Subject: main-axis motors for our heavy robots

We build heavy handling robots and rent them to press shops and foundries. They stay our property, so every repair is ours. We need an AC servo motor for a main axis, complete with pinion, holding brake and resolver, 4,000 a year.

It must give 21.7 N m continuously at 1,771 r/min (4 kW) and 47 N m at peak. The cabinet has a bus of up to 700 V DC and supplies 22 A continuous and 50 A peak. The brake gets 24 V, at times 10 % less. Without current it must hold 25 N m, worn or new. Our board feeds the resolver 7 V at 10 kHz.

The gearbox has a 110 H7 bore, 20 mm deep, with a clear 75 mm hole beyond, and four M10 threads on a 175 mm circle. The screws go in from the motor's side. The pinion has module 1.75, 15 teeth, 20 degrees and profile shift 0.3, centred 109 mm ahead of the mounting face. It drives several gears, but one alone may have to carry the peak. Gear oil reaches the motor's front.

Behind the mounting face there is room for 240 mm of length and 175 mm square, or 130 mm from the shaft axis on the harness side. The harness comes from the gearbox end with its own gland plate. This needs a flat seat 151 mm behind the mounting face, a 52 x 22 mm window centred 95 mm from the axis, and two M5 threads 70 mm apart on a line 93 mm from it. The mass limit is 26 kg. Expect 45 °C, dust and hosing; we need IP67 once the motor is on the robot.

Motors stick in their gearboxes, and ours must come off without levers. Our workshop must be able to change oil seal and pinion and keep the rotor.

You build electric motors and assemble them by hand. Your gear hob needs a free groove behind the teeth.

## Design

## What the gearbox asks of shaft and body

The pinion's pitch radius is 1.75 × 15 / 2 = 13.1 mm. With one gear carrying 47 N m, the tangential force is 3.58 kN, or 3.81 kN along the line of action. It acts 109 mm ahead of the mounting face. The bearings' centres lie 1 and 179 mm behind it, so they see 3.81 × 288 / 178 = 6.2 kN in front and 2.4 kN at the rear (static ratings: about 18 and 11 kN). In normal running the gears round the pinion largely cancel these forces.

The mounting screws set the body's diameter. Their 20 mm washers reach in to a radius of 87.5 − 10 = 77.5 mm, so at the corners the body may be no larger than that, whatever the 175 mm room allows. I make it a barrel of 77 mm radius. Four flat ribs, 155 mm across, carry the housing screws. A plain square body would cover the mounting screws, and a plain barrel has no wall for threads.

## Torque from a short motor

A magnet rotor runs in a stator of 84 mm bore and 86 mm length. The shear on the bore is T / (2πr²L): 23 kPa at rated torque and 49 kPa at peak. An induction motor without a fan gives about half of that. It would need some 86 mm more stack, which makes 303 mm behind the face against 240. An outside fan would have 23 mm of length left to it and would clog with dust. So the motor is closed and cools through its skin and its flange.

There are 12 teeth with one coil each, and 8 poles. Each coil has 96 turns of 0.9 mm wire, which fill 57 % of the 107 mm² coil side and leave a 3 mm lane for the winding needle. Four coils in parallel make a phase of about 0.15 ohm. The estimated torque constant of 1.13 N m/A asks for 19 A rated and 42 A at peak with cold magnets. At 120 °C they are about 11 % weaker, which makes 21.6 and 47 A. The two magnet rows stand 7.5 degrees apart, half of the 15-degree cogging period.

Copper loss is 3 × 19.2² × 0.15 = 166 W cold and, at 21.6 A, about 290 W hot. The brake's coil, powered whenever the motor runs, adds 24² / 20.9 = 28 W. The skin, roughly 0.13 m², sheds about 100 W at 80 K of rise. The gearbox must take the rest, some 220 W and the iron loss; whether it can is to be asked.

## A pinion that comes off

Teeth cut on the shaft itself would save a joint, but worn teeth would then cost the whole rotor. A keyed parallel bore frets when the torque reverses. I use a 1:10 taper. An M8 screw at 35 N m pulls with about 22 kN, and at a friction of 0.12 and a mean radius of 14 mm the taper holds some 215 N m. A set screw in a pocket of the shaft backs it up. Behind the screw's head the pinion has an M10 thread, which pushes it off a plug on the shaft's end.

The shaft is 42CrMo4. Bending is highest on the 30 mm seal track at the foot of the journal's fillet: 3.81 kN × 92.5 mm gives 133 MPa. At the edge of the pinion's fit, 116 MPa and a notch factor of about 2.5 make 290 MPa, against a fatigue strength of some 400 when quenched and tempered.

The pinion is 16MnCr5, case hardened. The hob would need a groove, so the teeth are form-milled on an indexer and each gap runs out into the neck, which keeps its full diameter. The taper and the socket's outside are ground after hardening; the teeth are not.

## Seats that stay tight when hot

Aluminium outgrows steel. An 80 mm bearing seat in aluminium would open by about 0.09 mm over a rise of 110 K. So the front 6208 sits in a C45 insert, which also forms the gearbox pilot and holds the lip seal. The rear 6206 slides in a C45 sleeve against a wave spring, because between the bearings the housing grows about 0.2 mm more than the shaft. Insert and sleeve are shrunk in, 0.15 and 0.10 mm tight. Shrinking closes their bores, so both are sized afterwards.

The stator is shrunk into its housing with 0.27 mm. This needs no screws or dogs, but stator and housing can then only be replaced together. At 125 °C the loosest insert and sleeve keep under 0.01 mm and the stator 0.02 mm, to be tested hot; one that slips needs a tighter fit.

## Holding without current

Six springs of 165 N press an armature on a disc lined on both sides, at a mean radius of 52 mm: 990 × 2 × 0.052 × 0.35 = 36 N m. At a friction of 0.28 and a worn gap of 0.5 mm, where the springs give 945 N, 27.5 N m remain. With one lined face it would be half, and too little.

The coil has 735 turns of 0.56 mm wire and draws 41 W at 24 V. At 21.6 V and 140 °C it takes 21.6 / 20.9 = 1.03 A, which makes 760 ampere-turns. I estimate a pull of at least 2,300 N across the new 0.2 mm gap, and of about 1,400 N against 945 N across 0.5 mm. Wire of 0.5 mm would draw only 26 W, but its 605 ampere-turns would pull only about 890 N there and leave no reserve. At about 0.6 mm the thicker wire has none left either. The motor could then drive through a shut brake and wear it until the arm falls, so the drive must stop the axis when the motor's current shows that the powered brake drags. Whether the robot's drive can do so is still open; if not, the brake needs a wear switch. The gap has no adjuster. Ground plates, disc and spacers and linings faced after bonding set it within 0.1 mm.

## How the pieces are made for 4,000 a year

The stator housing has one section all along, so it is extruded, in 6061-T6, which bears the shrink stress of up to 170 MPa out of 240. Front flange and rear housing are gravity die cast in A356, with draft and with stock on the machined faces. The thin rear cover is die cast in A380. In iron, these pieces would add some 5 kg and take the motor past 26 kg.

Stator and rotor sheets are stamped from M400-50A. End insulators are moulded in PPS; slot liners and wedges are extruded PPSU. Flat steel pieces are laser-cut, except the resolver clamps, which are stamped. Gaskets are die cut. Bearings, seals, magnets, resolver, plugs, keys, circlips and screws are bought.

## Leads and harness

Three phase leads and two thermistor leads pass the brake in a notch and cross the rear bulkhead through a grommet. The brake coil's two leads join them there. Three thermistors in series, one on each phase, warn the drive. Three keyed plugs for power, brake with thermistors, and resolver stand on brackets round the resolver, above the rim, where fingers reach them once the cover is off. The cable box opens toward the gearbox, as the harness arrives. Until then a plate with a rubber membrane shuts it.

## Building it by hand, and opening it again

The flange with its bearing is pressed on the finished rotor, then come circlip, seal and pinion. The rotor stands upright on the pinion's end, and the housing with the stator is lowered over it on guides, against the magnets' pull. The brake hub follows. The rear group with brake and bearing goes on with 24 V on the brake, so that the disc finds the hub. Resolver, plugs and cover close the motor.

Two opposite mounting holes are tapped M12. M10 screws pass through them, and M12 screws jack the motor off; a short plug in the gearbox's thread gives them a seat. Oil seal and pinion are changed from the front, with the motor closed. For the brake, the rear housing comes off.

## Check against the request

- 47 N m peak, 50 A: about 42 A cold and 47 A hot by estimate; to be tested. Shaft and taper carry the torque; the teeth, with one gear alone, are to be tested too.
- 21.7 N m continuous at 1,771 r/min, 22 A, 45 °C: about 19 A cold, 21.6 A hot; the heat run is to be tested on a gearbox, since the skin alone is not enough. Above 22 A the coils need more turns.
- 700 V bus: the power plug is rated 1,000 V; the winding's insulation is to be tested.
- Brake, 25 N m: 27.5 N m by calculation at the lowest friction and a worn gap, but springs over 9 % weak would miss. Their tolerance and setting when hot are to be worked out, the friction tested.
- Release at 21.6 V: met by estimate, with about 1,400 N against 945 N at a worn gap of 0.5 mm; to be tested hot. A motor whose powered brake drags goes to the workshop.
- Resolver at 7 V, 10 kHz: met.
- Gearbox: 110 h7 pilot 18 mm long, 66 mm boss, 175 mm circle, teeth centred at 109 mm; met. The teeth get no finishing after hardening, so their noise is to be tested.
- Gear oil: an FKM lip seal and the pilot's O-ring face it; tightness is to be tested.
- Gland seat at 151 mm, with window and threads as asked: met.
- Room: 217 mm long of 240, 155 mm across of 175, 114 mm of 130 on the harness side; met.
- Mass: about 23 kg by estimate; met, to be weighed.
- IP67: to be tested, bolted on and with the harness's gland in place. The temperature of the cover's gasket and of the gland's seat is to be measured in the heat run. At 45 °C and 80 K of rise both would reach 125 °C, and nitrile lasts to about 100 °C, so the cover's gasket is of FKM, which costs more. The harness's gland brings its own seal, which must stand the same heat.
- Removal without levers, seal and pinion changed with the rotor kept: met.
- 4,000 a year: the processes suit it; assembly time is not costed.

design.py (build123d, millimetres) builds the pieces and their assembly, and ends with product, the parts list, where each made piece names the folder of its shop programs. Its other words: bodies: what moves as one, the first standing still; joins: how the copies of a body hold; joints: a tree, each at 0 in the pose drawn; after: joints that move first; stops: copies that meet at the end of a range; springs: their two ends; cables: drawn only; order: each copy with the way it comes from, and how far; show: about six seconds of the product at work; part_of: the larger machine; in_place: wound, tied or threaded where it sits; yearly: how many are made in a year; spec: the ratings, loads, sizes and flows of such a product; drives: what moves each axis; tolerances: datums, sizes and fits that matter, by piece. Part 1 of 2:

FILE: design.py
"""AC servo motor for a main axis of a heavy robot, with pinion, holding brake and resolver.

Pieces are built about the shaft's axis, z, which runs from the mounting face to the rear; the cable box lies toward -x and the label toward +y.
"""
import functools
import math

from build123d import *


# Stations along the shaft
TIP_Z = -117
SOCKET_Z = -27  # mouth of the pinion's socket
BOSS_Z = -22
PILOT_Z = -18
FLANGE_T = 17
HOUSING_END = 139
BOX_Z = 151  # front of the cable box, seats of the rear tie screws, and parting of the rear housing
RIM_Z = 183
COVER_END = 217

# Body section: a barrel with four flat ribs, each with a tie screw at one edge and a cover screw at the other
HALF = 77.5
BARREL_R = 77
RIB_TIE = 48
RIB_COVER = 45
EDGE_R = 3
QUARTERS = (0, 90, 180, 270)
TIE_AT = (-41, 70)
TIE_LENGTH = 25
TIE_TAP = 21
CHANNEL_AT = (-33.5, 63)  # inner corner of the channel behind a tie screw
CHANNEL_W = 15
CHANNEL_R = 6
LIP_R = 1
DRAFT = 1
CORE_DRAFT = 2
STOCK, COVER_STOCK = 1.2, 0.7  # on the machined faces of the gravity castings and of the die-cast cover
CLEARANCE = {3: 3.4, 4: 4.5, 5: 5.5, 6: 6.6, 8: 9, 10: 11}
PITCH = {3: 0.5, 4: 0.7, 5: 0.8, 6: 1, 8: 1.25, 10: 1.5, 12: 1.75}
LEAD_IN = 0.5
EDGE_BREAK = 0.3
SLIP, SPIGOT_PLAY = 0.04, 0.05  # play of the seats and of the two large spigots, off the shaft
STATOR_FIT = 0.27  # shrunk into the housing at 170 C; the loosest pair still holds the peak torque when the thermistors trip, with the housing at up to 140 C
INSERT_FIT = 0.15  # shrunk into the flange at 200 C; the loosest pair stays tight, and so shut to water, up to 130 C
PRESS_FIT = 0.04  # both faces ground
KEY_FIT = 0.03  # P9 keyways in the shaft

# Front flange
FLANGE_CORNER_R = 30
FLANGE_EDGE_R = 1.5
MOUNT_PCD = 175  # for four M10 x 40 with ISO 7089 washers
JACK_THREAD, JACK_CORE = 12, 10.4  # in two opposite mounting holes: M10 passes, and M12 pushes the motor off its gearbox
POCKET_DEPTH = 10
SPIGOT_L = 6
SPIGOT_BORE = 137
SPIGOT_CORD = 2
SPIGOT_RING_D = 142
SPIGOT_GROOVE_W = 2.6
SPIGOT_GROOVE_DEPTH = 1.55

# Bearing insert, which carries pilot, lip seal and front bearing
PILOT_D = 110  # h7, the gearbox's register
PILOT_CHAMFER = 1
PILOT_CORD = 3.5
PILOT_RING_D = 104
PILOT_GROOVE_Z = -9.5
PILOT_GROOVE_W = 4.8
PILOT_GROOVE_DEPTH = 2.8
BOSS_D = 66
INSERT_D = 104
INSERT_END = 10
SEAL_D, SEAL_OD, SEAL_W = 30, 55, 7  # DIN 3760 form A
SEAL_SEAT_Z = -14.5
SEAL_WALL_D, SEAL_WALL_Z = 53, -12  # the bearing's press sleeve and its opened circlip pass here
FRONT_BEARING = (40, 80, 18)  # 6208: bore, outside, width
FRONT_BEARING_Z = INSERT_END - FRONT_BEARING[2]
RETAINER_OD, RETAINER_ID, RETAINER_T = 114, 72, 3
RETAINER_PCD = 93
RETAINER_TAP = 11
RETAINER_NIP = 0.1  # the insert ends so much short, and the retainer bears on bearing and flange

# Stator: 12 teeth with a coil on each
STATOR_OD = 145
STATOR_BORE = 84
STOP_D = 144  # the step down to it stops the stack
FRONT_REGISTER_D, REAR_REGISTER_D = 146, 145  # for the two spigots; bored to size once the stack has stretched the housing
STACK_Z = 28
LAMINATION_T = 0.5
LAMINATIONS = 172
STACK_L = LAMINATIONS * LAMINATION_T
STACK_END = STACK_Z + STACK_L
SLOTS = 12
TOOTH_W = 12
TOOTH_NECK, TOOTH_ROOT = 45.5, 63.5  # from the axis, along the tooth
SLOT_MOUTH_W, SLOT_MOUTH_X = 3.5, 43.3
SLOT_R = 1
NOTCH_W, NOTCH_DEPTH = 4, 2  # the fixtures' keys clock the sheets to each other, and the stack to the housing
LINER_T, LINER_LIP = 0.5, 4.5
INSULATOR_T, INSULATOR_OD, INSULATOR_ID = 4, 140, 85  # the liner runs up the whole 4 mm, which is the creepage from wire to iron
GUARD_T = 1.5
GUARDS = ((43.7, 14, 6), (64.4, 22, 9.5))  # place along the tooth, width and height of the inner and the outer guard
NEEDLE_LANE = 3  # left free between two coils, as wide as the winding needle for 0.9 wire needs
COIL_NECK, COIL_ROOT = 46, 62.5  # a coil's side is 107 mm2, which 96 wires of 0.9 fill to 57 %
COIL_L = STACK_L + 2 * INSULATOR_T  # inside its end turns
WEDGE_T, WEDGE_WING, WEDGE_OVER = 1, 2.5, 3  # it shuts the slot's mouth, and its blade parts the two phases
THERMISTOR = (4, 8, 2)
THERMISTOR_R = 55

# Rotor: 8 poles in two rows
POLES = 8
ROW_OFFSET = 7.5  # the keyway lies half of this off a pole, and the second row is turned over
AIR_GAP = 0.8
BAND_T = 0.3
CORE_D, CORE_SEAT_D = 72, 42
CORE_BORE = CORE_SEAT_D - 0.02  # the bonded core is shrunk on, 0.06 tight; the key clocks its two rows
CORE_RIB_W, CORE_RIB_H = 1.5, 1.2
MAGNET_TOP_R = STATOR_BORE / 2 - AIR_GAP - BAND_T
MAGNET_EDGE_T = 1.5
MAGNET_HALF_ANGLE = 21.1
MAGNET_L = STACK_L / 2 - 0.1
GLUE = 0.03
BALANCE_OD, BALANCE_T = 80, 4
BALANCE_BORE = CORE_SEAT_D - 0.04  # shrunk on, 0.08 tight; at 120 C the brass keeps half of that
CORE_KEY = (12, 8, 80, 5, 3.3)  # DIN 6885: width, height, length, depth in shaft, depth in hub
ROTOR_POSE = 152

# Shaft
TAPER, TAPER_Z, NOSE_Z = 10, -28, -62
NOSE_TAP = 18
SET_SEAT_W, SET_SEAT_L, SET_SEAT_R = 8.3, 11, 10.4  # the pocket in which the set screw stands as a key
JOURNAL_Z, JOURNAL_FILLET = -14, 2.5
JOURNAL_FIT = 0.01  # k5
COLLAR_D = 49
HUB_SEAT_D = 35
RESOLVER_SEAT_D = 12.7
NUT_D, NUT_PITCH, NUT_AF, NUT_T = 12, 1, 17, 4
SHAFT_END = 206.5
CIRCLIPS = {  # DIN 471 by shaft: thickness, groove, lug height, ring width, plier hole, gap
    40: (1.75, 37.5, 6, 4.4, 2.5, 5.6),
    35: (1.5, 33, 5.6, 3.9, 2.5, 5),
    30: (1.5, 28.6, 5, 3.5, 2, 4.2),
}
CIRCLIP_PLAY = 0.1

# Pinion
MODULE, TEETH, SHIFT, PRESSURE_ANGLE = 1.75, 15, 0.3, 20
BACKLASH = 0.1
TIP_D = MODULE * (TEETH + 2 + 2 * SHIFT)
ROOT_D, ROOT_R = 21.6, 1  # a full round root, which just undercuts the flanks
FACE_W = 16
RUN_OUT_R, RUN_OUT_ANGLE = 23, 40  # behind the face each gap keeps its section, and rises out of the neck on this arc
TIP_CHAMFER = 1.5
SOCKET_D = 33.5
NECK_Z, SHOULDER_Z = -68, -64.5
SOCKET_FLOOR, SOCKET_FILLET = NOSE_Z - 1.5, 0.8
SET_SCREW_Z, SET_SCREW_L, SET_SCREW_PITCH = -53, 6, 1
PINION_SEAT_Z, PINION_COUNTERBORE = -78, 13.5  # its M8 screw draws it 0.4 up the taper, so that no force goes through a bearing
PULLER_THREAD = 10  # M8 passes, and M10 pushes the pinion off a plug on the shaft's end

# Holding brake
BRAKE_OD, BRAKE_BORE = 130, 50
BRAKE_RELIEF_D, BRAKE_RELIEF = 66, 1  # the rear bearing floats clear of the brake
BRAKE_Z, BRAKE_END = 147, 171
BRAKE_GAP = 0.2  # new, within 0.1; at 21.6 V and 140 C the magnet still lifts the armature across 0.5
BRAKE_PCD = 118
COIL_GROOVE_ID, COIL_GROOVE_OD, COIL_GROOVE_DEPTH = 70, 106, 17  # the 7 mm of iron behind the coil carry the flux
POTTING_T, POTTING_SUNK = 0.4, 0.2
COIL_LEAD_D, COIL_LEAD_PLAY = 1.5, 0.1
COIL_LEADS = ((52.1, 1.3), (52.1, -1.3))  # each lead plugs its own hole in the groove's floor when the resin is poured
LEAD_NOTCH_W, LEAD_NOTCH_R = 18, 55  # the stator's leads pass here, outside the groove's wall
PLATE_NOTCH_R = 57.5  # in armature and end plate the notch ends outside the disc, and keeps the leads off it
ARMATURE_T, END_PLATE_T, DISC_T = 7.7, 3.7, 1.8  # ground from 8, 4 and 2 mm plate
ARMATURE_BORE, END_PLATE_BORE = 52, 56
DISC_OD, LINING_ID, LINING_T = 112, 96, 1.2  # a lining with its glue: it is faced on the disc, after bonding
ARMATURE_Z = BRAKE_Z - BRAKE_GAP - ARMATURE_T
DISC_Z = ARMATURE_Z - LINING_T - DISC_T
SPACER_Z = DISC_Z - LINING_T
END_PLATE_Z = SPACER_Z - END_PLATE_T
SPACER_D, SPACER_PLAY, SPACER_PCD = 7, 0.3, 121  # they keep the loose disc within 1 mm of the axis
SPACER_ANGLES = (15, 105, 195, 285)  # their screws' heads lie between the stator's coils
SPACER_TAP = 11
SPRING_ANGLES = (30, 90, 150, 210, 270, 330)
SPRING_OD, SPRING_WIRE, SPRING_COILS, SPRING_FREE = 9, 1.6, 7, 25.2  # 6 x 165 N x 2 faces x 52 mm: 36 N m at a friction of 0.35, and still 28.8 at 0.28
SPRING_POCKET_D, SPRING_POCKET_DEPTH = 9.5, 18
SPRING_L = SPRING_POCKET_DEPTH + BRAKE_GAP
BRAKE_SCREW_ANGLES = (45, 135, 225, 315)
BRAKE_TAP = 10
DOWEL_D, DOWEL_L, DOWEL_DEPTH, DOWEL_PLAY, DOWEL_ANGLE = 4, 12, 7, 0.2, 180  # it clocks the brake's notch to the grommet
HUB_Z, HUB_L, HUB_AF, HUB_D, HUB_PLAY = 119, 22, 42, 50, 0.25
HUB_CONE, HUB_CHAMFER = 2.5, 1.5  # on its corners and on its flats: they lead the disc on
HUB_KEY = (10, 8, 20, 5, 3.3)

# Rear housing
BOX_HALF, BOX_KNEE, BOX_END, BOX_END_HALF = 49, -90, -114, 37
BOX_PLAN = ((0, BOX_HALF), (BOX_KNEE, BOX_HALF), (BOX_END, BOX_END_HALF), (BOX_END, -BOX_END_HALF), (BOX_KNEE, -BOX_HALF), (0, -BOX_HALF))
WALL = 4.5
BULKHEAD_Z, BULKHEAD_END = 174, 179
BOX_FLOOR = 155.5
CAST_R = 2
PAD_W, PAD_Z = 14, 168
REAR_BEARING = (30, 62, 16)  # 6206
REAR_BEARING_Z = BRAKE_END
SLEEVE_OD, SLEEVE_L, SLEEVE_FIT = 66, 17, 0.1  # the rear bearing floats in steel; the loosest sleeve stays tight up to 130 C
WAVE_OD, WAVE_ID, WAVE_T, WAVE_H = 61.6, 52.3, 0.7, 2.8
WAVE_Z = REAR_BEARING_Z + REAR_BEARING[2]
WAVE_BORE = 62.4
SLEEVE_Z = BRAKE_END + 0.2  # it stays clear of the brake
SLEEVE_END = SLEEVE_Z + SLEEVE_L
SLEEVE_SEAT_L = 15  # behind it the boring tool runs out
BEARING_HUB_D, BEARING_HUB_END, BEARING_WALL_D = 75, 199, 44
WINDOW_X, WINDOW_W, WINDOW_L, WINDOW_R = -95, 22, 52, 5
GLAND_SCREWS = ((-93, 35), (-93, -35))
GLAND_TAP, GLAND_BOSS_D, GLAND_BOSS_END = 12, 13, 169
GROMMET_AT = (56, 0)
GROMMET_HOLE, GROMMET_BORE, GROMMET_OD, GROMMET_PANEL, GROMMET_LIP = 14, 10, 18, 1.5, 2
GROMMET_SEAT_D = 20
SMALL_BOSS_D, SMALL_TAP = 12, 7.5
EARTH_AT = (47, -22)

# Resolver, size 21
RESOLVER_OD, RESOLVER_NECK_D, RESOLVER_BORE = 52, 47, 31
RESOLVER_Z, RESOLVER_L = 192, 12
RESOLVER_ROTOR_D, RESOLVER_ROTOR_L = 30, 10
NUT_Z = RESOLVER_Z + RESOLVER_ROTOR_L
CLAMP_PCD, CLAMP_D, CLAMP_FLAT, CLAMP_T, CLAMP_TAP = 65, 17, 6, 2, 6.5
CLAMP_RELIEF_D, CLAMP_RELIEF = 71, 0.5  # each clamp bridges this, from the rim of the hub to the resolver
CLAMP_ANGLES = (0, 120, 240)

# Plugs: they lie round the resolver, above the rim, with their mouths toward the cable box
BRACKET_ANGLES = (0, 90, 180)
BRACKET_HALF, BRACKET_Y, BRACKET_T = 21, (43, 72.5), 2
BRACKET_HOLES = ((-15, 68), (15, 68))
FOOT_AT, FOOT_L, FOOT_W, FOOT_H, FOOT_PLAY = (0, 51.5), 12, 6, 5, 0.2  # each plug snaps into a bracket's slot by its foot
FOOT_ARM_L, FOOT_ARM_T, FOOT_SLIT = 10.5, 1, 0.7
BARB, BARB_L = 0.5, 2
PLUG_Z = RIM_Z + BRACKET_T
POWER_PLUG = (2, 2, 10, 28, 12)  # contacts across and high, their pitch, length, and how much of it lies behind the foot
SIGNAL_PLUG = (3, 3, 4.2, 20, 4)
BRAKE_PLUG = (2, 3, 4.2, 20, 8)
PLUG_WALL = 0.7

# Rear cover and gaskets
GASKET_T, GASKET_FITTED = 1.5, 1.2  # free, and as the screws draw it down
GASKET_BAND = 2.5  # round the cable box, far from the screws, the gaskets are narrow, so that they are squeezed there too
GASKET_R = 0.5
COVER_Z = RIM_Z + GASKET_FITTED
COVER_FOOT = COVER_Z - COVER_STOCK
COVER_WALL = 3
DOME_R, DOME_X = 460, -10  # the back is one sphere, with its summit a little toward the cable box
SHOULDER_R, BOX_END_R, COVER_EDGE_R = 16, 12, 10  # it rolls into the three flats, the end of the cable box, and all other walls
COVER_LIP_R = 2
COVER_SCREW_AT = (38, 68)
COVER_TAP = 12
RECESS_AT, RECESS_W, RECESS_Z = (31.5, 61.5), 13, 194
PRY_X, PRY_W, PRY_DEPTH, PRY_H = -25, 10, 1.6, 2
PRY_SIDES = (0, 180, 270)

# Gland plate and label
GLAND_INNER, GLAND_T = -79, 5
GLAND_Z = BOX_Z - GASKET_FITTED - GLAND_T
MEMBRANE_T, MEMBRANE_INSET = 1, 0.5
COUNTERSINK_D = 11.2  # ISO 10642 M5
LABEL_L, LABEL_W, LABEL_T, LABEL_Z = 52, 36, 0.2, 91.5

UP = (Align.CENTER, Align.CENTER, Align.MIN)
DOWN = (Align.CENTER, Align.CENTER, Align.MAX)


def turn(point, angle):
    """A point of the cross-section, turned about the shaft."""
    c, s = math.cos(math.radians(angle)), math.sin(math.radians(angle))
    return (point[0] * c - point[1] * s, point[0] * s + point[1] * c)


def circle_of(diameter, angles):
    return [turn((diameter / 2, 0), angle) for angle in angles]


def lean(depth, angle):
    return depth * math.tan(math.radians(angle))


TIES = [turn(TIE_AT, a) for a in QUARTERS]
COVER_SCREWS = [turn(COVER_SCREW_AT, a) for a in QUARTERS]
MOUNT_HOLES = circle_of(MOUNT_PCD, [a + 45 for a in QUARTERS])
PLAIN_HOLES, JACK_HOLES = MOUNT_HOLES[::2], MOUNT_HOLES[1::2]
RETAINER_SCREWS = circle_of(RETAINER_PCD, [a + 45 for a in QUARTERS])
SPACERS = circle_of(SPACER_PCD, SPACER_ANGLES)
SPRINGS = circle_of(BRAKE_PCD, SPRING_ANGLES)
BRAKE_SCREWS = circle_of(BRAKE_PCD, BRAKE_SCREW_ANGLES)
DOWEL_AT = turn((BRAKE_PCD / 2, 0), DOWEL_ANGLE)
CLAMP_SCREWS = circle_of(CLAMP_PCD, CLAMP_ANGLES)
BRACKET_SCREWS = [turn(hole, a) for a in BRACKET_ANGLES for hole in BRACKET_HOLES]
POWER_AT, SIGNAL_AT, BRAKE_PLUG_AT = (turn(FOOT_AT, a) for a in BRACKET_ANGLES)
SLOT_ANGLE = 360 / SLOTS
TOOTH_ANGLES = [k * SLOT_ANGLE for k in range(SLOTS)]
POLE_ANGLE = 360 / POLES
RIM_INSET = lean(RIM_Z - BOX_Z, DRAFT)


def at(z):
    return Plane.XY.offset(z)


def section(points):
    """Half a section (radius, z), to be revolved about the shaft; a third number rounds that corner."""
    with BuildSketch(Plane.XZ) as half:
        with BuildLine():
            Polyline(*[point[:2] for point in points], close=True)
        make_face()
        for r, z, radius in (point for point in points if len(point) == 3):
            fillet(half.vertices().sort_by_distance((r, z))[0], radius)
    return half.sketch


def ring(outside, inside, length, z=0):
    return section([(inside / 2, z), (outside / 2, z), (outside / 2, z + length), (inside / 2, z + length)])


def drill_depth(size, thread):
    return thread + 2 * PITCH[size]


def tapped_hole(size, thread, way):
    """A blind thread with its core hole and drill point, from z = 0 toward +z (way 1) or -z (way -1)."""
    core, deep = (size - PITCH[size]) / 2, drill_depth(size, thread)
    with BuildPart() as hole:
        revolve(section([(r, way * z) for r, z in [(0, 0), (size / 2, 0), (size / 2, thread), (core, thread), (core, deep), (0, deep + lean(core, 20))]]), Axis.Z)
    return hole.part


def places(points, z):
    return Locations(*[(x, y, z) for x, y in points])


def spigot(diameter, foot, way):
    """Outline of a housing spigot with its O-ring groove, from its end to its foot."""
    r, land = (diameter - SPIGOT_PLAY) / 2, (SPIGOT_L - SPIGOT_GROOVE_W) / 2
    floor = diameter / 2 - SPIGOT_GROOVE_DEPTH
    points = [(r - LEAD_IN, SPIGOT_L), (r, SPIGOT_L - LEAD_IN), (r, SPIGOT_L - land), (floor, SPIGOT_L - land), (floor, land), (r, land), (r, 0)]
    return [(x, foot + way * z) for x, z in points]


# ---------------------------------------------------------------- outlines of the body


@functools.cache
def body_outline(box=False, edge=EDGE_R):
    with BuildSketch() as outline:
        Circle(BARREL_R)
        with Locations(*[Rot(0, 0, a) * Pos(-RIB_TIE, 0) for a in QUARTERS]):
            Rectangle(RIB_TIE + RIB_COVER, HALF, align=Align.MIN)
        if box:
            Polygon(*BOX_PLAN, align=None)
        if edge:
            fillet(outline.vertices(), edge)
    return outline.sketch


def corner_cuts(corner, width, toward, grown=0):
    """Four cuts that take one edge off each rib; in the side of the cable box the cut is a U."""
    with BuildSketch() as cuts:
        for angle in QUARTERS:
            with Locations(Rot(0, 0, angle) * Pos(corner[0] - toward * grown, corner[1] - grown)):
                across, out = (2 * width, width) if angle == 90 else (2 * width, 2 * width)
                RectangleRounded(across + 2 * grown, out + 2 * grown, CHANNEL_R + grown, align=(Align.MIN if toward > 0 else Align.MAX, Align.MIN))
    return cuts.sketch


def channels(grown=0):
    return corner_cuts(CHANNEL_AT, CHANNEL_W, -1, grown)


def recesses(grown=0):
    return corner_cuts(RECESS_AT, RECESS_W, 1, grown)


def corners(sketch):
    """The vertices at which an outline that is being sketched has a kink."""
    def way(edge, vertex):
        return edge.tangent_at(0 if (edge.position_at(0) - Vector(vertex)).length < 1e-4 else 1)

    edges = sketch.edges()
    meeting = [(v, [e for e in edges if any(v.is_same(end) for end in e.vertices())]) for v in sketch.vertices()]
    return [v for v, (a, b) in meeting if way(a, v).cross(way(b, v)).length > 0.02]


@functools.cache
def rear_outline():
    with BuildSketch() as outline:
        add(body_outline(box=True))
        add(channels(), mode=Mode.SUBTRACT)
        fillet(corners(outline), LIP_R)
    return outline.sketch


@functools.cache
def room_outline():
    """The room under the cover, at the gasket."""
    with BuildSketch() as room:
        add(body_outline(box=True, edge=WALL + EDGE_R))
        offset(amount=-WALL)
        add(channels(WALL - RIM_INSET), mode=Mode.SUBTRACT)
        add(recesses(COVER_WALL), mode=Mode.SUBTRACT)
        fillet(corners(room), CAST_R)
    return room.sketch


# ---------------------------------------------------------------- front end


def flange_outline():
    with BuildSketch() as outline:
        RectangleRounded(2 * HALF, 2 * HALF, FLANGE_CORNER_R)
    return outline.sketch


FLANGE_END = FLANGE_T + SPIGOT_L
FLANGE_SPIGOT = spigot(FRONT_REGISTER_D, FLANGE_T, 1)
FLANGE_BORE = [(SPIGOT_BORE / 2, FLANGE_END), (SPIGOT_BORE / 2, INSERT_END), (INSERT_D / 2, INSERT_END), (INSERT_D / 2, LEAD_IN), (INSERT_D / 2 + LEAD_IN, 0)]


def flange_plate():
    with BuildPart() as plate:
        extrude(at(FLANGE_T) * flange_outline(), amount=-FLANGE_T, taper=DRAFT)
        fillet(plate.edges().filter_by(Plane.XY), FLANGE_EDGE_R)
    return plate.part


def make_front_flange():
    with BuildPart() as flange:
        add(flange_plate())
        revolve(section([(0, FLANGE_END), *FLANGE_SPIGOT, (0, FLANGE_T)]), Axis.Z)
        revolve(section([(0, FLANGE_END), *FLANGE_BORE, (0, 0)]), Axis.Z, mode=Mode.SUBTRACT)
        with BuildSketch():  # pockets for the tie screws' heads, open to the sides
            with Locations(*[Rot(0, 0, a) * Pos(TIE_AT[0], TIE_AT[1] + CHANNEL_W / 2) for a in QUARTERS]):
                SlotCenterToCenter(CHANNEL_W, CHANNEL_W, rotation=90)
        extrude(amount=POCKET_DEPTH, mode=Mode.SUBTRACT)
        with places(TIES, 0):
            Hole(CLEARANCE[8] / 2)
        with places(PLAIN_HOLES, 0):
            Hole(CLEARANCE[10] / 2)
        with places(JACK_HOLES, 0):
            Hole(JACK_THREAD / 2)
    return flange.part


INSERT_FRONT = [(BOSS_D / 2 - LEAD_IN, BOSS_Z), (BOSS_D / 2, BOSS_Z + LEAD_IN), (BOSS_D / 2, PILOT_Z), (PILOT_D / 2 - PILOT_CHAMFER, PILOT_Z), (PILOT_D / 2, PILOT_Z + PILOT_CHAMFER), (PILOT_D / 2, -EDGE_BREAK)]
INSERT_FACE = INSERT_END - RETAINER_NIP
INSERT_BACK = [(INSERT_D / 2 - LEAD_IN, INSERT_FACE), ((INSERT_D + INSERT_FIT) / 2, INSERT_FACE - 2 * LEAD_IN), ((INSERT_D + INSERT_FIT) / 2, 0), (PILOT_D / 2 - EDGE_BREAK, 0), INSERT_FRONT[-1]]
INSERT_BEARING_SEAT = [(FRONT_BEARING[1] / 2 + LEAD_IN, INSERT_FACE), (FRONT_BEARING[1] / 2, INSERT_FACE - LEAD_IN), (FRONT_BEARING[1] / 2, FRONT_BEARING_Z), (RETAINER_ID / 2, FRONT_BEARING_Z), (RETAINER_ID / 2, SEAL_WALL_Z), (SEAL_WALL_D / 2, SEAL_WALL_Z)]
INSERT_SEAL_SEAT = [(SEAL_OD / 2 + LEAD_IN, BOSS_Z), (SEAL_OD / 2, BOSS_Z + 3 * LEAD_IN), (SEAL_OD / 2, SEAL_SEAT_Z), (SEAL_WALL_D / 2, SEAL_SEAT_Z)]


def make_bearing_insert():
    with BuildPart() as insert:
        revolve(section([*INSERT_FRONT, *INSERT_BACK[-2::-1], *INSERT_BEARING_SEAT, *INSERT_SEAL_SEAT[::-1]]), Axis.Z)
        revolve(ring(PILOT_D + 1, PILOT_D - 2 * PILOT_GROOVE_DEPTH, PILOT_GROOVE_W, PILOT_GROOVE_Z - PILOT_GROOVE_W / 2), Axis.Z, mode=Mode.SUBTRACT)
        chamfer(insert.edges(Select.NEW).filter_by(GeomType.CIRCLE).group_by(SortBy.RADIUS)[-1], EDGE_BREAK)
        with places(RETAINER_SCREWS, INSERT_FACE):
            add(tapped_hole(5, RETAINER_TAP, -1), mode=Mode.SUBTRACT)
    return insert.part


def make_bearing_retainer():
    with BuildPart() as retainer:
        with BuildSketch():
            Circle(RETAINER_OD / 2)
            Circle(RETAINER_ID / 2, mode=Mode.SUBTRACT)
            with Locations(*RETAINER_SCREWS):
                Circle(CLEARANCE[5] / 2, mode=Mode.SUBTRACT)
        extrude(amount=RETAINER_T)
    return retainer.part


# ---------------------------------------------------------------- stator


def register(diameter, bore, mouth, way):
    """Outline of the seat for a spigot, from its mouth to the bore behind it."""
    points = [(diameter / 2 + LEAD_IN, 0), (diameter / 2, 2 * LEAD_IN), (diameter / 2, SPIGOT_L), (bore / 2, SPIGOT_L + 2 * LEAD_IN)]
    return [(r, mouth + way * z) for r, z in points]


FRONT_REGISTER = register(FRONT_REGISTER_D, STATOR_OD, FLANGE_T, 1)
REAR_REGISTER = register(REAR_REGISTER_D, STOP_D, HOUSING_END, -1)
HOUSING_BORE = [*FRONT_REGISTER, (STATOR_OD / 2, STACK_END), (STOP_D / 2, STACK_END), *REAR_REGISTER[::-1]]


def make_stator_housing():
    with BuildPart() as housing:
        extrude(at(FLANGE_T) * body_outline(), amount=HOUSING_END - FLANGE_T)
        chamfer(housing.edges().filter_by(Plane.XY), EDGE_BREAK)
        revolve(section([(0, FLANGE_T), *HOUSING_BORE, (0, HOUSING_END)]), Axis.Z, mode=Mode.SUBTRACT)
        for z, way in ((FLANGE_T, 1), (HOUSING_END, -1)):
            with places(TIES, z):
                add(tapped_hole(8, TIE_TAP, way), mode=Mode.SUBTRACT)
    return housing.part


# One side of a slot that lies on +x: mouth, neck of the tooth, root of the tooth; and the middle of its floor
SLOT_SIDE = [(SLOT_MOUTH_X, -SLOT_MOUTH_W / 2), turn((TOOTH_NECK, TOOTH_W / 2), -SLOT_ANGLE / 2), turn((TOOTH_ROOT, TOOTH_W / 2), -SLOT_ANGLE / 2)]
SLOT_WALL = [*SLOT_SIDE, (TOOTH_ROOT / math.cos(math.radians(SLOT_ANGLE / 2)), 0), *[(x, -y) for x, y in SLOT_SIDE[::-1]]]
TIP_WAY = (Vector(SLOT_SIDE[1]) - Vector(SLOT_SIDE[0])).normalized()  # along the back of a tooth's tip, from the mouth
LINER_END = tuple(Vector(SLOT_SIDE[1]) - TIP_WAY * LINER_LIP)[:2]
LINER_PATH = [LINER_END, *SLOT_WALL[1:-1], (LINER_END[0], -LINER_END[1])]


@functools.cache
def slot_outline():
    inside = STATOR_BORE / 2 - 2
    with BuildSketch() as slot:
        with BuildLine():
            FilletPolyline(*SLOT_WALL, radius=SLOT_R)
            Polyline(SLOT_WALL[-1], (inside, SLOT_MOUTH_W / 2), (inside, -SLOT_MOUTH_W / 2), SLOT_WALL[0])
        make_face()
    return slot.sketch


def make_stator_lamination():
    with BuildPart() as lamination:
        with BuildSketch():
            Circle((STATOR_OD + STATOR_FIT) / 2)
            Circle(STATOR_BORE / 2, mode=Mode.SUBTRACT)
            with PolarLocations(0, SLOTS, SLOT_ANGLE / 2):
                add(slot_outline(), mode=Mode.SUBTRACT)
            with PolarLocations(STATOR_OD / 2, len(QUARTERS)):
                Rectangle(2 * NOTCH_DEPTH, NOTCH_W, mode=Mode.SUBTRACT)
        extrude(amount=LAMINATION_T)
    return lamination.part


def make_slot_liner():
    with BuildPart() as liner:
        with BuildSketch():
            with BuildLine():
                FilletPolyline(*LINER_PATH, radius=SLOT_R)
                offset(amount=LINER_T, side=Side.LEFT)
            make_face()
        extrude(amount=COIL_L, dir=(0, 0, 1))
    return liner.part


def make_slot_wedge():
    """A tee: its wings lie on the liner's lips, and its blade stands in the middle of the needle's lane."""
    inward = Vector(turn(tuple(TIP_WAY)[:2], 90))
    heel = Vector(LINER_END) + inward * LINER_T
    toe = heel + TIP_WAY * WEDGE_WING
    back = toe + inward * WEDGE_T
    root = back - TIP_WAY * ((back.Y + WEDGE_T / 2) / TIP_WAY.Y)
    side = [*[(p.X, p.Y) for p in (heel, toe, back, root)], (SLOT_WALL[3][0] - 2 * LINER_T, -WEDGE_T / 2)]
    with BuildPart() as wedge:
        with BuildSketch():
            Polygon(*side, *[(x, -y) for x, y in side[::-1]], align=None)
        extrude(amount=COIL_L / 2 + WEDGE_OVER, both=True)
    return wedge.part


def make_end_insulator():
    with BuildPart() as insulator:
        with BuildSketch():
            Circle(INSULATOR_OD / 2)
            Circle(INSULATOR_ID / 2, mode=Mode.SUBTRACT)
            with PolarLocations(0, SLOTS, SLOT_ANGLE / 2):
                add(slot_outline(), mode=Mode.SUBTRACT)
        extrude(amount=INSULATOR_T)
        for place, width, height in GUARDS:  # they keep each coil on its tooth
            with BuildSketch(at(INSULATOR_T)):
                with PolarLocations(place, SLOTS):
                    Rectangle(GUARD_T, width)
            extrude(amount=height, taper=DRAFT)
    return insulator.part


def coil_build(x):
    """How thick the wire lies on a tooth, so far from the axis."""
    return lean(x, SLOT_ANGLE / 2) - NEEDLE_LANE / 2 / math.cos(math.radians(SLOT_ANGLE / 2)) - TOOTH_W / 2 - LINER_T


def coil_top(x):
    return STACK_END + INSULATOR_T + coil_build(x)


def make_stator_coil():
    """The winding on the tooth that lies on +x, about the middle of the stack."""
    core = TOOTH_W + 2 * LINER_T
    with BuildPart() as coil:
        for x in (COIL_NECK, COIL_ROOT):
            with BuildSketch(Plane.YZ.offset(x)):
                RectangleRounded(core + 2 * coil_build(x), COIL_L + 2 * coil_build(x), coil_build(x))
        loft(ruled=True)
        Box(2 * STATOR_OD, core, COIL_L, mode=Mode.SUBTRACT)
    return coil.part


def make_thermistor():
    with BuildPart() as pill:
        Box(*THERMISTOR, align=UP)
        fillet(pill.edges().filter_by(Axis.Z), 1.5)
    return pill.part


# ---------------------------------------------------------------- rotor

FRONT_CLIP_Z = FRONT_BEARING_Z - CIRCLIPS[40][0]
HUB_CLIP_Z = HUB_Z + HUB_L
CORE_KEY_Z = STACK_Z + STACK_L / 2
HUB_KEY_Z = HUB_Z + HUB_L / 2
SHAFT_STEPS = [  # diameter, from, to
    (FRONT_BEARING[0] + JOURNAL_FIT, JOURNAL_Z, INSERT_END),
    (COLLAR_D, INSERT_END, STACK_Z - BALANCE_T),
    (CORE_SEAT_D + PRESS_FIT, STACK_Z - BALANCE_T, HUB_Z),
    (HUB_SEAT_D - SLIP, HUB_Z, REAR_BEARING_Z),
    (REAR_BEARING[0] + JOURNAL_FIT, REAR_BEARING_Z, RESOLVER_Z),
    (RESOLVER_SEAT_D - SLIP / 2, RESOLVER_Z, NUT_Z - 2 * NUT_PITCH),
    (NUT_D, NUT_Z - 2 * NUT_PITCH, SHAFT_END),
]
SHAFT_GROOVES = [  # diameter, from, width
    (CIRCLIPS[40][1], FRONT_CLIP_Z - CIRCLIP_PLAY, CIRCLIPS[40][0] + CIRCLIP_PLAY),
    (CIRCLIPS[35][1], HUB_CLIP_Z, CIRCLIPS[35][0] + CIRCLIP_PLAY),
    (CIRCLIPS[30][1], WAVE_Z, CIRCLIPS[30][0] + CIRCLIP_PLAY),
    (NUT_D - 1.5 * NUT_PITCH, NUT_Z - 2 * NUT_PITCH, 2 * NUT_PITCH),  # the thread's relief
]


def taper_r(z):
    return (SEAL_D + (z - TAPER_Z) / TAPER) / 2


def shaft_nose(stock=0):
    """The pinion's taper and the seal track."""
    start = NOSE_Z + LEAD_IN + stock
    return [(taper_r(NOSE_Z) - LEAD_IN, NOSE_Z), (taper_r(start) + stock, start), (SEAL_D / 2 + stock, TAPER_Z), (SEAL_D / 2 + stock, JOURNAL_Z, JOURNAL_FILLET)]


def shaft_outline(steps=SHAFT_STEPS, stock=0):
    """Each step has a lead-in at the end from which its part goes on; stock lies on the seats that are ground."""
    points = []
    for d, start, end in steps:
        over = 0 if d in (COLLAR_D, NUT_D) else stock
        r, lead_in = d / 2 + over, LEAD_IN + over
        points += [(r - lead_in, start), (r, start + lead_in)] if start <= INSERT_END else [(r, start)]
        points += [(r, end - lead_in), (r - lead_in, end)] if end > INSERT_END and r - lead_in > NUT_D / 2 or end == SHAFT_END else [(r, end)]
    return points


def make_shaft():
    with BuildPart() as shaft:
        revolve(section([(0, NOSE_Z), *shaft_nose(), *shaft_outline(), (0, SHAFT_END)]), Axis.Z)
        for d, z, width in SHAFT_GROOVES:
            revolve(ring(COLLAR_D, d, width, z), Axis.Z, mode=Mode.SUBTRACT)
        for (width, _, length, depth, _), seat, z in ((CORE_KEY, CORE_SEAT_D, CORE_KEY_Z), (HUB_KEY, HUB_SEAT_D, HUB_KEY_Z)):
            with BuildSketch(Plane.YZ.offset(seat / 2 - depth)):
                with Locations((0, z)):
                    SlotOverall(length, width - KEY_FIT, rotation=90)
            extrude(amount=2 * depth, mode=Mode.SUBTRACT)
        with BuildSketch(Plane.YZ.offset(SET_SEAT_R)):
            with Locations((0, SET_SCREW_Z)):
                SlotOverall(SET_SEAT_L, SET_SEAT_W, rotation=90)
        extrude(amount=SEAL_D / 2, mode=Mode.SUBTRACT)
        with Locations((0, 0, NOSE_Z)):
            add(tapped_hole(8, NOSE_TAP, 1), mode=Mode.SUBTRACT)
    return shaft.part


def keyed_bore(bore, key):
    with BuildSketch() as hole:
        Circle(bore / 2)
        Rectangle(bore / 2 + key[4], key[0], align=(Align.MIN, Align.CENTER))
    return hole.sketch


def make_rotor_lamination():
    with BuildPart() as lamination:
        with BuildSketch():
            Circle(CORE_D / 2)
            with PolarLocations(CORE_D / 2, POLES, (POLE_ANGLE + ROW_OFFSET) / 2):  # ribs between the magnets
                Rectangle(2 * CORE_RIB_H, CORE_RIB_W)
            add(keyed_bore(CORE_BORE, CORE_KEY), mode=Mode.SUBTRACT)
        extrude(amount=LAMINATION_T)
    return lamination.part


def make_magnet():
    inner, edge = CORE_D / 2 + GLUE, CORE_D / 2 + MAGNET_EDGE_T
    with BuildPart() as magnet:
        with BuildSketch():
            with BuildLine():
                seat = ThreePointArc(turn((inner, 0), MAGNET_HALF_ANGLE), (inner, 0), turn((inner, 0), -MAGNET_HALF_ANGLE))
                crown = ThreePointArc(turn((edge, 0), MAGNET_HALF_ANGLE), (MAGNET_TOP_R, 0), turn((edge, 0), -MAGNET_HALF_ANGLE))
                Line(seat @ 0, crown @ 0)
                Line(seat @ 1, crown @ 1)
            make_face()
        extrude(amount=MAGNET_L / 2, both=True)
    return magnet.part


def make_magnet_band():
    with BuildPart() as band:
        revolve(ring(2 * (MAGNET_TOP_R + BAND_T), 2 * MAGNET_TOP_R, STACK_L), Axis.Z)
    return band.part


def make_balance_ring():
    with BuildPart() as balance:
        revolve(ring(BALANCE_OD, BALANCE_BORE, BALANCE_T), Axis.Z)
    return balance.part


BASE_R = MODULE * TEETH / 2 * math.cos(math.radians(PRESSURE_ANGLE))
FACE_END = TIP_Z + FACE_W


def flank(r):
    """The point at this radius on an involute flank of the gap that lies on +x."""
    pressure, roll = math.radians(PRESSURE_ANGLE), math.acos(BASE_R / r)
    tooth = (math.pi / 2 + 2 * SHIFT * math.tan(pressure) - BACKLASH / MODULE) / TEETH + math.tan(pressure) - pressure
    return turn((r, 0), math.degrees(math.pi / TEETH - tooth + math.tan(roll) - roll))


def tooth_gap():
    side = [flank(BASE_R + (TIP_D / 2 + 0.5 - BASE_R) * (k / 5) ** 1.5) for k in range(6)]
    with BuildSketch(at(FACE_END)) as gap:
        with BuildLine():
            Spline(*side)
            mirror(about=Plane.XZ)
            for x, y in (side[0], side[-1]):
                Line((x, y), (x, -y))
        make_face()
        with Locations(((ROOT_D + TIP_D) / 4, 0)):
            SlotOverall((TIP_D - ROOT_D) / 2, 2 * ROOT_R)
    return gap.sketch


def pinion_outline(stock=0):
    r = SOCKET_D / 2 + stock
    shoulder = NECK_Z + (SHOULDER_Z - NECK_Z) * (2 * r - TIP_D) / (SOCKET_D - TIP_D)
    return [(TIP_D / 2 - TIP_CHAMFER, TIP_Z), (TIP_D / 2, TIP_Z + TIP_CHAMFER), (TIP_D / 2, NECK_Z), (r, shoulder), (r, SOCKET_Z - LEAD_IN - stock), (SOCKET_D / 2 - LEAD_IN, SOCKET_Z)]


def socket_r(z):
    return taper_r(z) - PRESS_FIT / 2


def pinion_socket(stock=0):
    start = SOCKET_Z - LEAD_IN - stock
    return [(socket_r(SOCKET_Z) + LEAD_IN / 2, SOCKET_Z), (socket_r(start) - stock, start), (socket_r(SOCKET_FLOOR) - stock, SOCKET_FLOOR, SOCKET_FILLET), (PULLER_THREAD / 2, SOCKET_FLOOR)]


def make_pinion():
    screw_way = [(PULLER_THREAD / 2, PINION_SEAT_Z), (PINION_COUNTERBORE / 2, PINION_SEAT_Z), (PINION_COUNTERBORE / 2, TIP_Z)]
    with BuildPart() as gap:
        extrude(tooth_gap(), amount=FACE_W, dir=(0, 0, -1))
        revolve(tooth_gap(), Axis((ROOT_D / 2 + RUN_OUT_R, 0, FACE_END), (0, 1, 0)), RUN_OUT_ANGLE)
    with BuildPart() as pinion:
        revolve(section([*pinion_outline(), *pinion_socket(), *screw_way]), Axis.Z)
        with PolarLocations(0, TEETH, 180 / TEETH):
            add(gap.part, mode=Mode.SUBTRACT)
        with Locations(Pos(0, 0, SET_SCREW_Z) * Rot(0, 90, 0)):
            Cylinder(8 / 2, SOCKET_D, align=UP, mode=Mode.SUBTRACT)  # M8 x 1
    return pinion.part


# ---------------------------------------------------------------- brake


def lead_notch(radius=LEAD_NOTCH_R):
    with BuildSketch() as notch:
        with Locations((radius + LEAD_NOTCH_W, 0)):
            SlotCenterToCenter(LEAD_NOTCH_W, LEAD_NOTCH_W)
    return notch.sketch


def make_brake_body():
    length = BRAKE_END - BRAKE_Z
    with BuildPart() as body:
        revolve(ring(BRAKE_OD - SLIP, BRAKE_BORE, length), Axis.Z)
        chamfer(body.edges().filter_by(GeomType.CIRCLE).group_by(SortBy.RADIUS)[-1], LEAD_IN)
        revolve(ring(COIL_GROOVE_OD, COIL_GROOVE_ID, COIL_GROOVE_DEPTH), Axis.Z, mode=Mode.SUBTRACT)
        revolve(ring(BRAKE_RELIEF_D, 0, BRAKE_RELIEF, length - BRAKE_RELIEF), Axis.Z, mode=Mode.SUBTRACT)
        extrude(lead_notch(), amount=length, mode=Mode.SUBTRACT)
        with places(SPRINGS, 0):
            Cylinder(SPRING_POCKET_D / 2, SPRING_POCKET_DEPTH, align=UP, mode=Mode.SUBTRACT)
        with places(SPACERS, 0):
            add(tapped_hole(4, SPACER_TAP, 1), mode=Mode.SUBTRACT)
        with places(BRAKE_SCREWS, length):
            add(tapped_hole(6, BRAKE_TAP, -1), mode=Mode.SUBTRACT)
        with places(COIL_LEADS, length):
            Hole((COIL_LEAD_D + COIL_LEAD_PLAY) / 2, length - COIL_GROOVE_DEPTH)
        with places([DOWEL_AT], length):
            Hole(DOWEL_D / 2, DOWEL_DEPTH + 1)
    return body.part


def brake_coil_section():
    return ring(COIL_GROOVE_OD - 2 * POTTING_T, COIL_GROOVE_ID + 2 * POTTING_T, COIL_GROOVE_DEPTH - POTTING_T - POTTING_SUNK, POTTING_T + POTTING_SUNK)


def make_brake_coil():
    with BuildPart() as coil:
        revolve(brake_coil_section(), Axis.Z)
    return coil.part


def make_coil_potting():
    with BuildPart() as resin:
        revolve(ring(COIL_GROOVE_OD, COIL_GROOVE_ID, COIL_GROOVE_DEPTH - POTTING_SUNK, POTTING_SUNK), Axis.Z)
        revolve(brake_coil_section(), Axis.Z, mode=Mode.SUBTRACT)
    return resin.part


def make_armature():
    with BuildPart() as armature:
        with BuildSketch():
            Circle(BRAKE_OD / 2)
            Circle(ARMATURE_BORE / 2, mode=Mode.SUBTRACT)
            add(lead_notch(PLATE_NOTCH_R), mode=Mode.SUBTRACT)
            with PolarLocations((SPACER_PCD + SPACER_D) / 2, len(SPACERS), SPACER_ANGLES[0]):  # it slides on the spacers, which take its torque
                SlotCenterToCenter(SPACER_D, SPACER_D + SPACER_PLAY, mode=Mode.SUBTRACT)
        extrude(amount=ARMATURE_T)
    return armature.part


def make_brake_end_plate():
    with BuildPart() as plate:
        with BuildSketch():
            Circle(BRAKE_OD / 2)
            Circle(END_PLATE_BORE / 2, mode=Mode.SUBTRACT)
            add(lead_notch(PLATE_NOTCH_R), mode=Mode.SUBTRACT)
            with Locations(*SPACERS):
                Circle(CLEARANCE[4] / 2, mode=Mode.SUBTRACT)
        extrude(amount=END_PLATE_T)
    return plate.part


def make_brake_hub():
    with BuildPart() as hub:
        with BuildSketch():
            Rectangle(HUB_AF, HUB_AF, rotation=45)
        extrude(amount=HUB_L)
        chamfer(hub.edges().group_by(Axis.Z)[-1], HUB_CHAMFER)
        revolve(section([(0, HUB_L), (HUB_D / 2 - HUB_CONE, HUB_L), (HUB_D / 2, HUB_L - HUB_CONE), (HUB_D / 2, 0), (0, 0)]), Axis.Z, mode=Mode.INTERSECT)
        extrude(keyed_bore(HUB_SEAT_D, HUB_KEY), amount=HUB_L, mode=Mode.SUBTRACT)
    return hub.part


def make_friction_disc():
    with BuildSketch() as square:
        Rectangle(HUB_AF + HUB_PLAY, HUB_AF + HUB_PLAY, rotation=45)
        Circle(HUB_D / 2 + HUB_PLAY, mode=Mode.INTERSECT)
    with BuildPart() as disc:
        with BuildSketch():
            Circle(DISC_OD / 2)
            add(square.sketch, mode=Mode.SUBTRACT)
        extrude(amount=DISC_T)
    return disc.part


def make_brake_lining():
    with BuildPart() as lining:
        revolve(ring(DISC_OD, LINING_ID, LINING_T), Axis.Z)
    return lining.part


def make_brake_spacer():
    with BuildPart() as spacer:
        revolve(ring(SPACER_D, CLEARANCE[4], BRAKE_Z - SPACER_Z), Axis.Z)
    return spacer.part


def make_brake_spring():
    with BuildPart() as spring:
        revolve(ring(SPRING_OD, SPRING_OD - 2 * SPRING_WIRE, SPRING_L), Axis.Z)
    return spring.part


# ---------------------------------------------------------------- rear end

REAR_SPIGOT = spigot(REAR_REGISTER_D, HOUSING_END, -1)
SPIGOT_END = HOUSING_END - SPIGOT_L
SLEEVE_SEAT = [(SLEEVE_OD / 2 + LEAD_IN, BRAKE_END), (SLEEVE_OD / 2, BRAKE_END + LEAD_IN), (SLEEVE_OD / 2, SLEEVE_END), (WAVE_BORE / 2, SLEEVE_END)]
REAR_BEARING_SEAT = [*SLEEVE_SEAT, (WAVE_BORE / 2, WAVE_Z + WAVE_H), (BEARING_WALL_D / 2, WAVE_Z + WAVE_H), (BEARING_WALL_D / 2, RESOLVER_Z)]
BRAKE_SEAT = [(BRAKE_OD / 2 + LEAD_IN, PAD_Z), (BRAKE_OD / 2, PAD_Z + LEAD_IN), (BRAKE_OD / 2, BRAKE_END), (REAR_BEARING[1] / 2, BRAKE_END)]


def window():
    with BuildSketch() as opening:
        with Locations((WINDOW_X, 0)):
            RectangleRounded(WINDOW_W, WINDOW_L, WINDOW_R)
    return opening.sketch


def brake_room():
    """What the front core forms: the room round the brake, less its five pads and the end of the bearing hub."""
    mouth = SPIGOT_END - STOCK
    with BuildPart() as room:
        with BuildSketch(at(mouth)):
            Circle(SPIGOT_BORE / 2)
        extrude(amount=BULKHEAD_Z - mouth, taper=CORE_DRAFT)
        fillet(room.edges().group_by(Axis.Z)[-1], CAST_R)
        with BuildSketch(at(BULKHEAD_Z)):
            with Locations(*[Rot(0, 0, a) * Pos(BRAKE_PCD / 2 + PAD_W / 2, 0) for a in (*BRAKE_SCREW_ANGLES, DOWEL_ANGLE)]):
                SlotCenterToCenter(PAD_W, PAD_W)
            Circle(BEARING_HUB_D / 2)
        extrude(amount=PAD_Z - BULKHEAD_Z, taper=2 * CORE_DRAFT, mode=Mode.SUBTRACT)
        seat, bore, floor = BRAKE_OD / 2 - STOCK, REAR_BEARING[1] / 2 - STOCK, WAVE_Z + WAVE_H - STOCK
        face = BRAKE_END - STOCK
        revolve(section([(0, PAD_Z), (seat, PAD_Z), (seat - STOCK, face), (bore, face), (bore - lean(floor - face, CORE_DRAFT), floor), (0, floor)]), Axis.Z)
    return room.part

def plug_room():
    """What the rear core forms: the room under the cover and the cable box, less bulkhead and bosses."""
    top = RIM_Z + STOCK
    with BuildPart() as room:
        extrude(at(top) * room_outline(), amount=BOX_FLOOR - top, taper=CORE_DRAFT)
        with BuildSketch(at(BOX_FLOOR)):
            Circle(SPIGOT_BORE / 2 + WALL + 1)
        extrude(amount=BULKHEAD_END - BOX_FLOOR, taper=CORE_DRAFT, mode=Mode.SUBTRACT)
        with Locations((-HALF + CHANNEL_W, 0, BOX_FLOOR)):
            Box(3 * HALF, 3 * HALF, BULKHEAD_END - BOX_FLOOR, align=(Align.MIN, Align.CENTER, Align.MIN), mode=Mode.SUBTRACT)
        for points, d in ((BRAKE_SCREWS, PAD_W), ([EARTH_AT], SMALL_BOSS_D)):
            with places(points, BOX_FLOOR):
                Cone(d / 2 + lean(top - BOX_FLOOR, CORE_DRAFT), d / 2, top - BOX_FLOOR, align=UP, mode=Mode.SUBTRACT)
        with BuildSketch(at(BOX_FLOOR)):  # lugs for the plug brackets
            with Locations(*[Rot(0, 0, a) * Pos(x, y + SMALL_BOSS_D / 4) for a in BRACKET_ANGLES for x, y in BRACKET_HOLES]):
                SlotCenterToCenter(SMALL_BOSS_D / 2, SMALL_BOSS_D, rotation=90)
        extrude(amount=top - BOX_FLOOR, taper=CORE_DRAFT, mode=Mode.SUBTRACT)
        with BuildSketch(at(BOX_FLOOR)):  # ledges for the gland screws
            with Locations(*[(x, y + math.copysign(GLAND_BOSS_D / 2, y)) for x, y in GLAND_SCREWS]):
                Rectangle(4 * GLAND_BOSS_D, 2 * GLAND_BOSS_D)
        extrude(amount=GLAND_BOSS_END - BOX_FLOOR, taper=CORE_DRAFT, mode=Mode.SUBTRACT)
        extrude(at(BOX_Z - STOCK) * window(), amount=BOX_FLOOR - BOX_Z + STOCK, taper=-CORE_DRAFT)
    return room.part


@functools.cache
def rear_housing_casting():
    hub_end = BEARING_HUB_END + STOCK
    hub, seat = BEARING_HUB_D / 2, RESOLVER_OD / 2 - STOCK
    with BuildPart() as casting:
        extrude(at(BOX_Z) * body_outline(), amount=HOUSING_END - STOCK - BOX_Z, taper=DRAFT)
        extrude(at(BOX_Z) * rear_outline(), amount=RIM_Z + STOCK - BOX_Z, taper=DRAFT)
        extrude(at(BOX_Z) * gland_outline(), amount=-STOCK, taper=DRAFT)
        with Locations((0, 0, HOUSING_END - STOCK)):
            Cone(REAR_REGISTER_D / 2 + STOCK, REAR_REGISTER_D / 2 + STOCK + lean(SPIGOT_L, CORE_DRAFT), SPIGOT_L, align=DOWN)
        add(plug_room(), mode=Mode.SUBTRACT)
        revolve(section([(0, BULKHEAD_END), (hub + lean(hub_end - BULKHEAD_END, CORE_DRAFT), BULKHEAD_END), (hub, hub_end), (seat, hub_end), (seat - lean(hub_end - RESOLVER_Z, CORE_DRAFT), RESOLVER_Z + STOCK), (0, RESOLVER_Z + STOCK)]), Axis.Z)
        add(brake_room(), mode=Mode.SUBTRACT)
        with Locations((0, 0, WAVE_Z)):
            Cone(BEARING_WALL_D / 2 - 2 * STOCK, BEARING_WALL_D / 2 - STOCK, BEARING_HUB_END - WAVE_Z, align=UP, mode=Mode.SUBTRACT)
    return casting.part


def make_rear_housing():
    far, cut = 2 * HALF, 2 * STOCK
    with BuildPart() as housing:
        add(rear_housing_casting())
        extrude(at(BOX_Z) * gland_outline(), amount=-cut, mode=Mode.SUBTRACT)  # the seat of the gland's gasket is faced
        revolve(section([(0, SPIGOT_END - cut), (0, SPIGOT_END), *REAR_SPIGOT, (far, HOUSING_END), (far, SPIGOT_END - cut)]), Axis.Z, mode=Mode.SUBTRACT)
        revolve(section([(0, PAD_Z), *BRAKE_SEAT[:-1], *REAR_BEARING_SEAT, (RESOLVER_OD / 2, RESOLVER_Z), (RESOLVER_OD / 2, BEARING_HUB_END), (0, BEARING_HUB_END)]), Axis.Z, mode=Mode.SUBTRACT)
        revolve(ring(2 * far, BEARING_HUB_D + 4, cut, RIM_Z), Axis.Z, mode=Mode.SUBTRACT)
        with Locations((0, 0, BEARING_HUB_END)):
            Cylinder(far, cut, align=UP, mode=Mode.SUBTRACT)
            Cylinder(CLAMP_RELIEF_D / 2, CLAMP_RELIEF, align=DOWN, mode=Mode.SUBTRACT)
        with places([GROMMET_AT], BULKHEAD_Z + GROMMET_PANEL):
            Cylinder(GROMMET_SEAT_D / 2, RIM_Z - BULKHEAD_Z, align=UP, mode=Mode.SUBTRACT)
        for points, d in ((TIES, CLEARANCE[8]), (BRAKE_SCREWS, CLEARANCE[6]), ([GROMMET_AT], GROMMET_HOLE), ([DOWEL_AT], DOWEL_D + DOWEL_PLAY)):
            with places(points, RIM_Z):
                Hole(d / 2)
        for points, z, size, thread, way in ((COVER_SCREWS, RIM_Z, 6, COVER_TAP, -1), (CLAMP_SCREWS, BEARING_HUB_END - CLAMP_RELIEF, 3, CLAMP_TAP, -1), (BRACKET_SCREWS, RIM_Z, 4, SMALL_TAP, -1), (GLAND_SCREWS, BOX_Z, 5, GLAND_TAP, 1)):
            with places(points, z):
                add(tapped_hole(size, thread, way), mode=Mode.SUBTRACT)
        with places([EARTH_AT], RIM_Z):
            Hole(4 / 2, RIM_Z - BULKHEAD_Z)  # M4 through the bulkhead
    return housing.part


SLEEVE_R = (SLEEVE_OD + SLEEVE_FIT) / 2
SLEEVE_OUTSIDE = [(SLEEVE_R - EDGE_BREAK, SLEEVE_L), (SLEEVE_R, SLEEVE_L - 2 * LEAD_IN), (SLEEVE_R, 0)]
SLEEVE_RUN_OUT = [(WAVE_BORE / 2, SLEEVE_L), (WAVE_BORE / 2, SLEEVE_SEAT_L)]
SLEEVE_BORE = [(REAR_BEARING[1] / 2, SLEEVE_SEAT_L), (REAR_BEARING[1] / 2, LEAD_IN), (REAR_BEARING[1] / 2 + LEAD_IN, 0)]


def make_bearing_sleeve():
    with BuildPart() as sleeve:
        revolve(section([*SLEEVE_OUTSIDE, *SLEEVE_BORE[::-1], *SLEEVE_RUN_OUT[::-1]]), Axis.Z)
    return sleeve.part


def dome_edges(dome):
    return dome.faces().filter_by(GeomType.SPHERE).sort_by(SortBy.AREA)[-1].edges()


def cover_dome(inset):
    """The cover's body without its channels and screw recesses, so far under the skin."""
    side = RIM_INSET + inset
    with BuildPart() as dome:
        with BuildSketch(at(COVER_FOOT)) as plan:
            add(body_outline(box=True, edge=0))
            offset(amount=-side, kind=Kind.INTERSECTION)
            fillet(plan.vertices().filter_by(lambda v: math.hypot(v.X, v.Y) < BARREL_R), EDGE_R + side)
            fillet(plan.vertices().filter_by(lambda v: abs(v.X - BOX_KNEE) < EDGE_R), BOX_END_R - inset)
        extrude(amount=COVER_END + 1 - COVER_FOOT, taper=DRAFT)
        with Locations((DOME_X, 0, COVER_END - DOME_R)):
            Sphere(DOME_R - inset, rotation=(90, 0, 0), mode=Mode.INTERSECT)
        across, along = dome_edges(dome).sort_by(Axis.Y), dome_edges(dome).sort_by(Axis.X)
        fillet([across[0], across[-1], along[-1]], SHOULDER_R - inset)
        fillet(dome_edges(dome).sort_by(Axis.X)[0], BOX_END_R - inset)
        barrel = [dome_edges(dome).sort_by_distance((*turn((BARREL_R, 0), a + 45), COVER_END))[0] for a in QUARTERS]
        fillet(barrel, COVER_EDGE_R - inset)  # from the barrel this round runs on along ribs and box, and down their corners
    return dome.part


@functools.cache
def cover_skin():
    with BuildPart() as skin:
        add(cover_dome(0))
        for cuts in (channels(RIM_INSET), recesses()):
            extrude(at(COVER_FOOT) * cuts, amount=COVER_END - COVER_FOOT, taper=-DRAFT, mode=Mode.SUBTRACT)
            fillet(skin.edges(Select.NEW).filter_by(lambda e: e.center().Z > COVER_Z), COVER_LIP_R)
        with BuildSketch(at(COVER_FOOT)):  # a lug for the screw in each recess
            add(body_outline(box=True))
            offset(amount=-RIM_INSET)
            add(recesses(COVER_WALL), mode=Mode.INTERSECT)
        extrude(amount=RECESS_Z - COVER_FOOT, taper=DRAFT)
    return skin.part


@functools.cache
def cover_room():
    with BuildPart() as room:
        extrude(at(COVER_FOOT) * room_outline(), amount=COVER_FOOT - COVER_END, taper=CORE_DRAFT)
        mirror(about=at(COVER_FOOT), mode=Mode.REPLACE)
        add(cover_dome(COVER_WALL), mode=Mode.INTERSECT)
    return room.part


def pry_slots():
    """For a blade to lift the cover off its gasket."""
    with BuildPart() as slots:
        with BuildSketch(at(COVER_FOOT)):
            with Locations(*[Rot(0, 0, a) * Pos(PRY_X, HALF - RIM_INSET - PRY_DEPTH + PRY_H) for a in PRY_SIDES]):
                SlotOverall(PRY_W + 1, 2 * PRY_H)
        extrude(amount=COVER_STOCK + PRY_H, taper=3 * CORE_DRAFT)
    return slots.part


def make_rear_cover():
    with BuildPart() as cover:
        add(cover_skin())
        add(cover_room(), mode=Mode.SUBTRACT)
        split(bisect_by=at(COVER_Z))
        add(pry_slots(), mode=Mode.SUBTRACT)
        with places(COVER_SCREWS, RECESS_Z):
            Hole(CLEARANCE[6] / 2)
    return cover.part


def make_cover_gasket():
    with BuildSketch() as relief:
        Polygon(*BOX_PLAN, align=None)
        offset(amount=-RIM_INSET - GASKET_BAND)
        add(channels(RIM_INSET + GASKET_BAND), mode=Mode.SUBTRACT)
        with Locations((-HALF, 0)):
            Rectangle(HALF, 2 * HALF, align=(Align.MAX, Align.CENTER), mode=Mode.INTERSECT)
    with BuildPart() as gasket:
        with BuildSketch() as outline:
            add(rear_outline())
            offset(amount=-RIM_INSET)
            add(room_outline(), mode=Mode.SUBTRACT)
            add(relief.sketch, mode=Mode.SUBTRACT)
            fillet(corners(outline), GASKET_R)
            with Locations(*COVER_SCREWS):
                Circle(CLEARANCE[6] / 2, mode=Mode.SUBTRACT)
        extrude(amount=GASKET_T)
    return gasket.part


def gland_outline():
    with BuildSketch() as outline:
        add(body_outline(box=True))
        with Locations((GLAND_INNER, 0)):
            Rectangle(HALF, 2 * HALF, align=(Align.MAX, Align.CENTER), mode=Mode.INTERSECT)
        fillet(corners(outline), EDGE_R)
    return outline.sketch
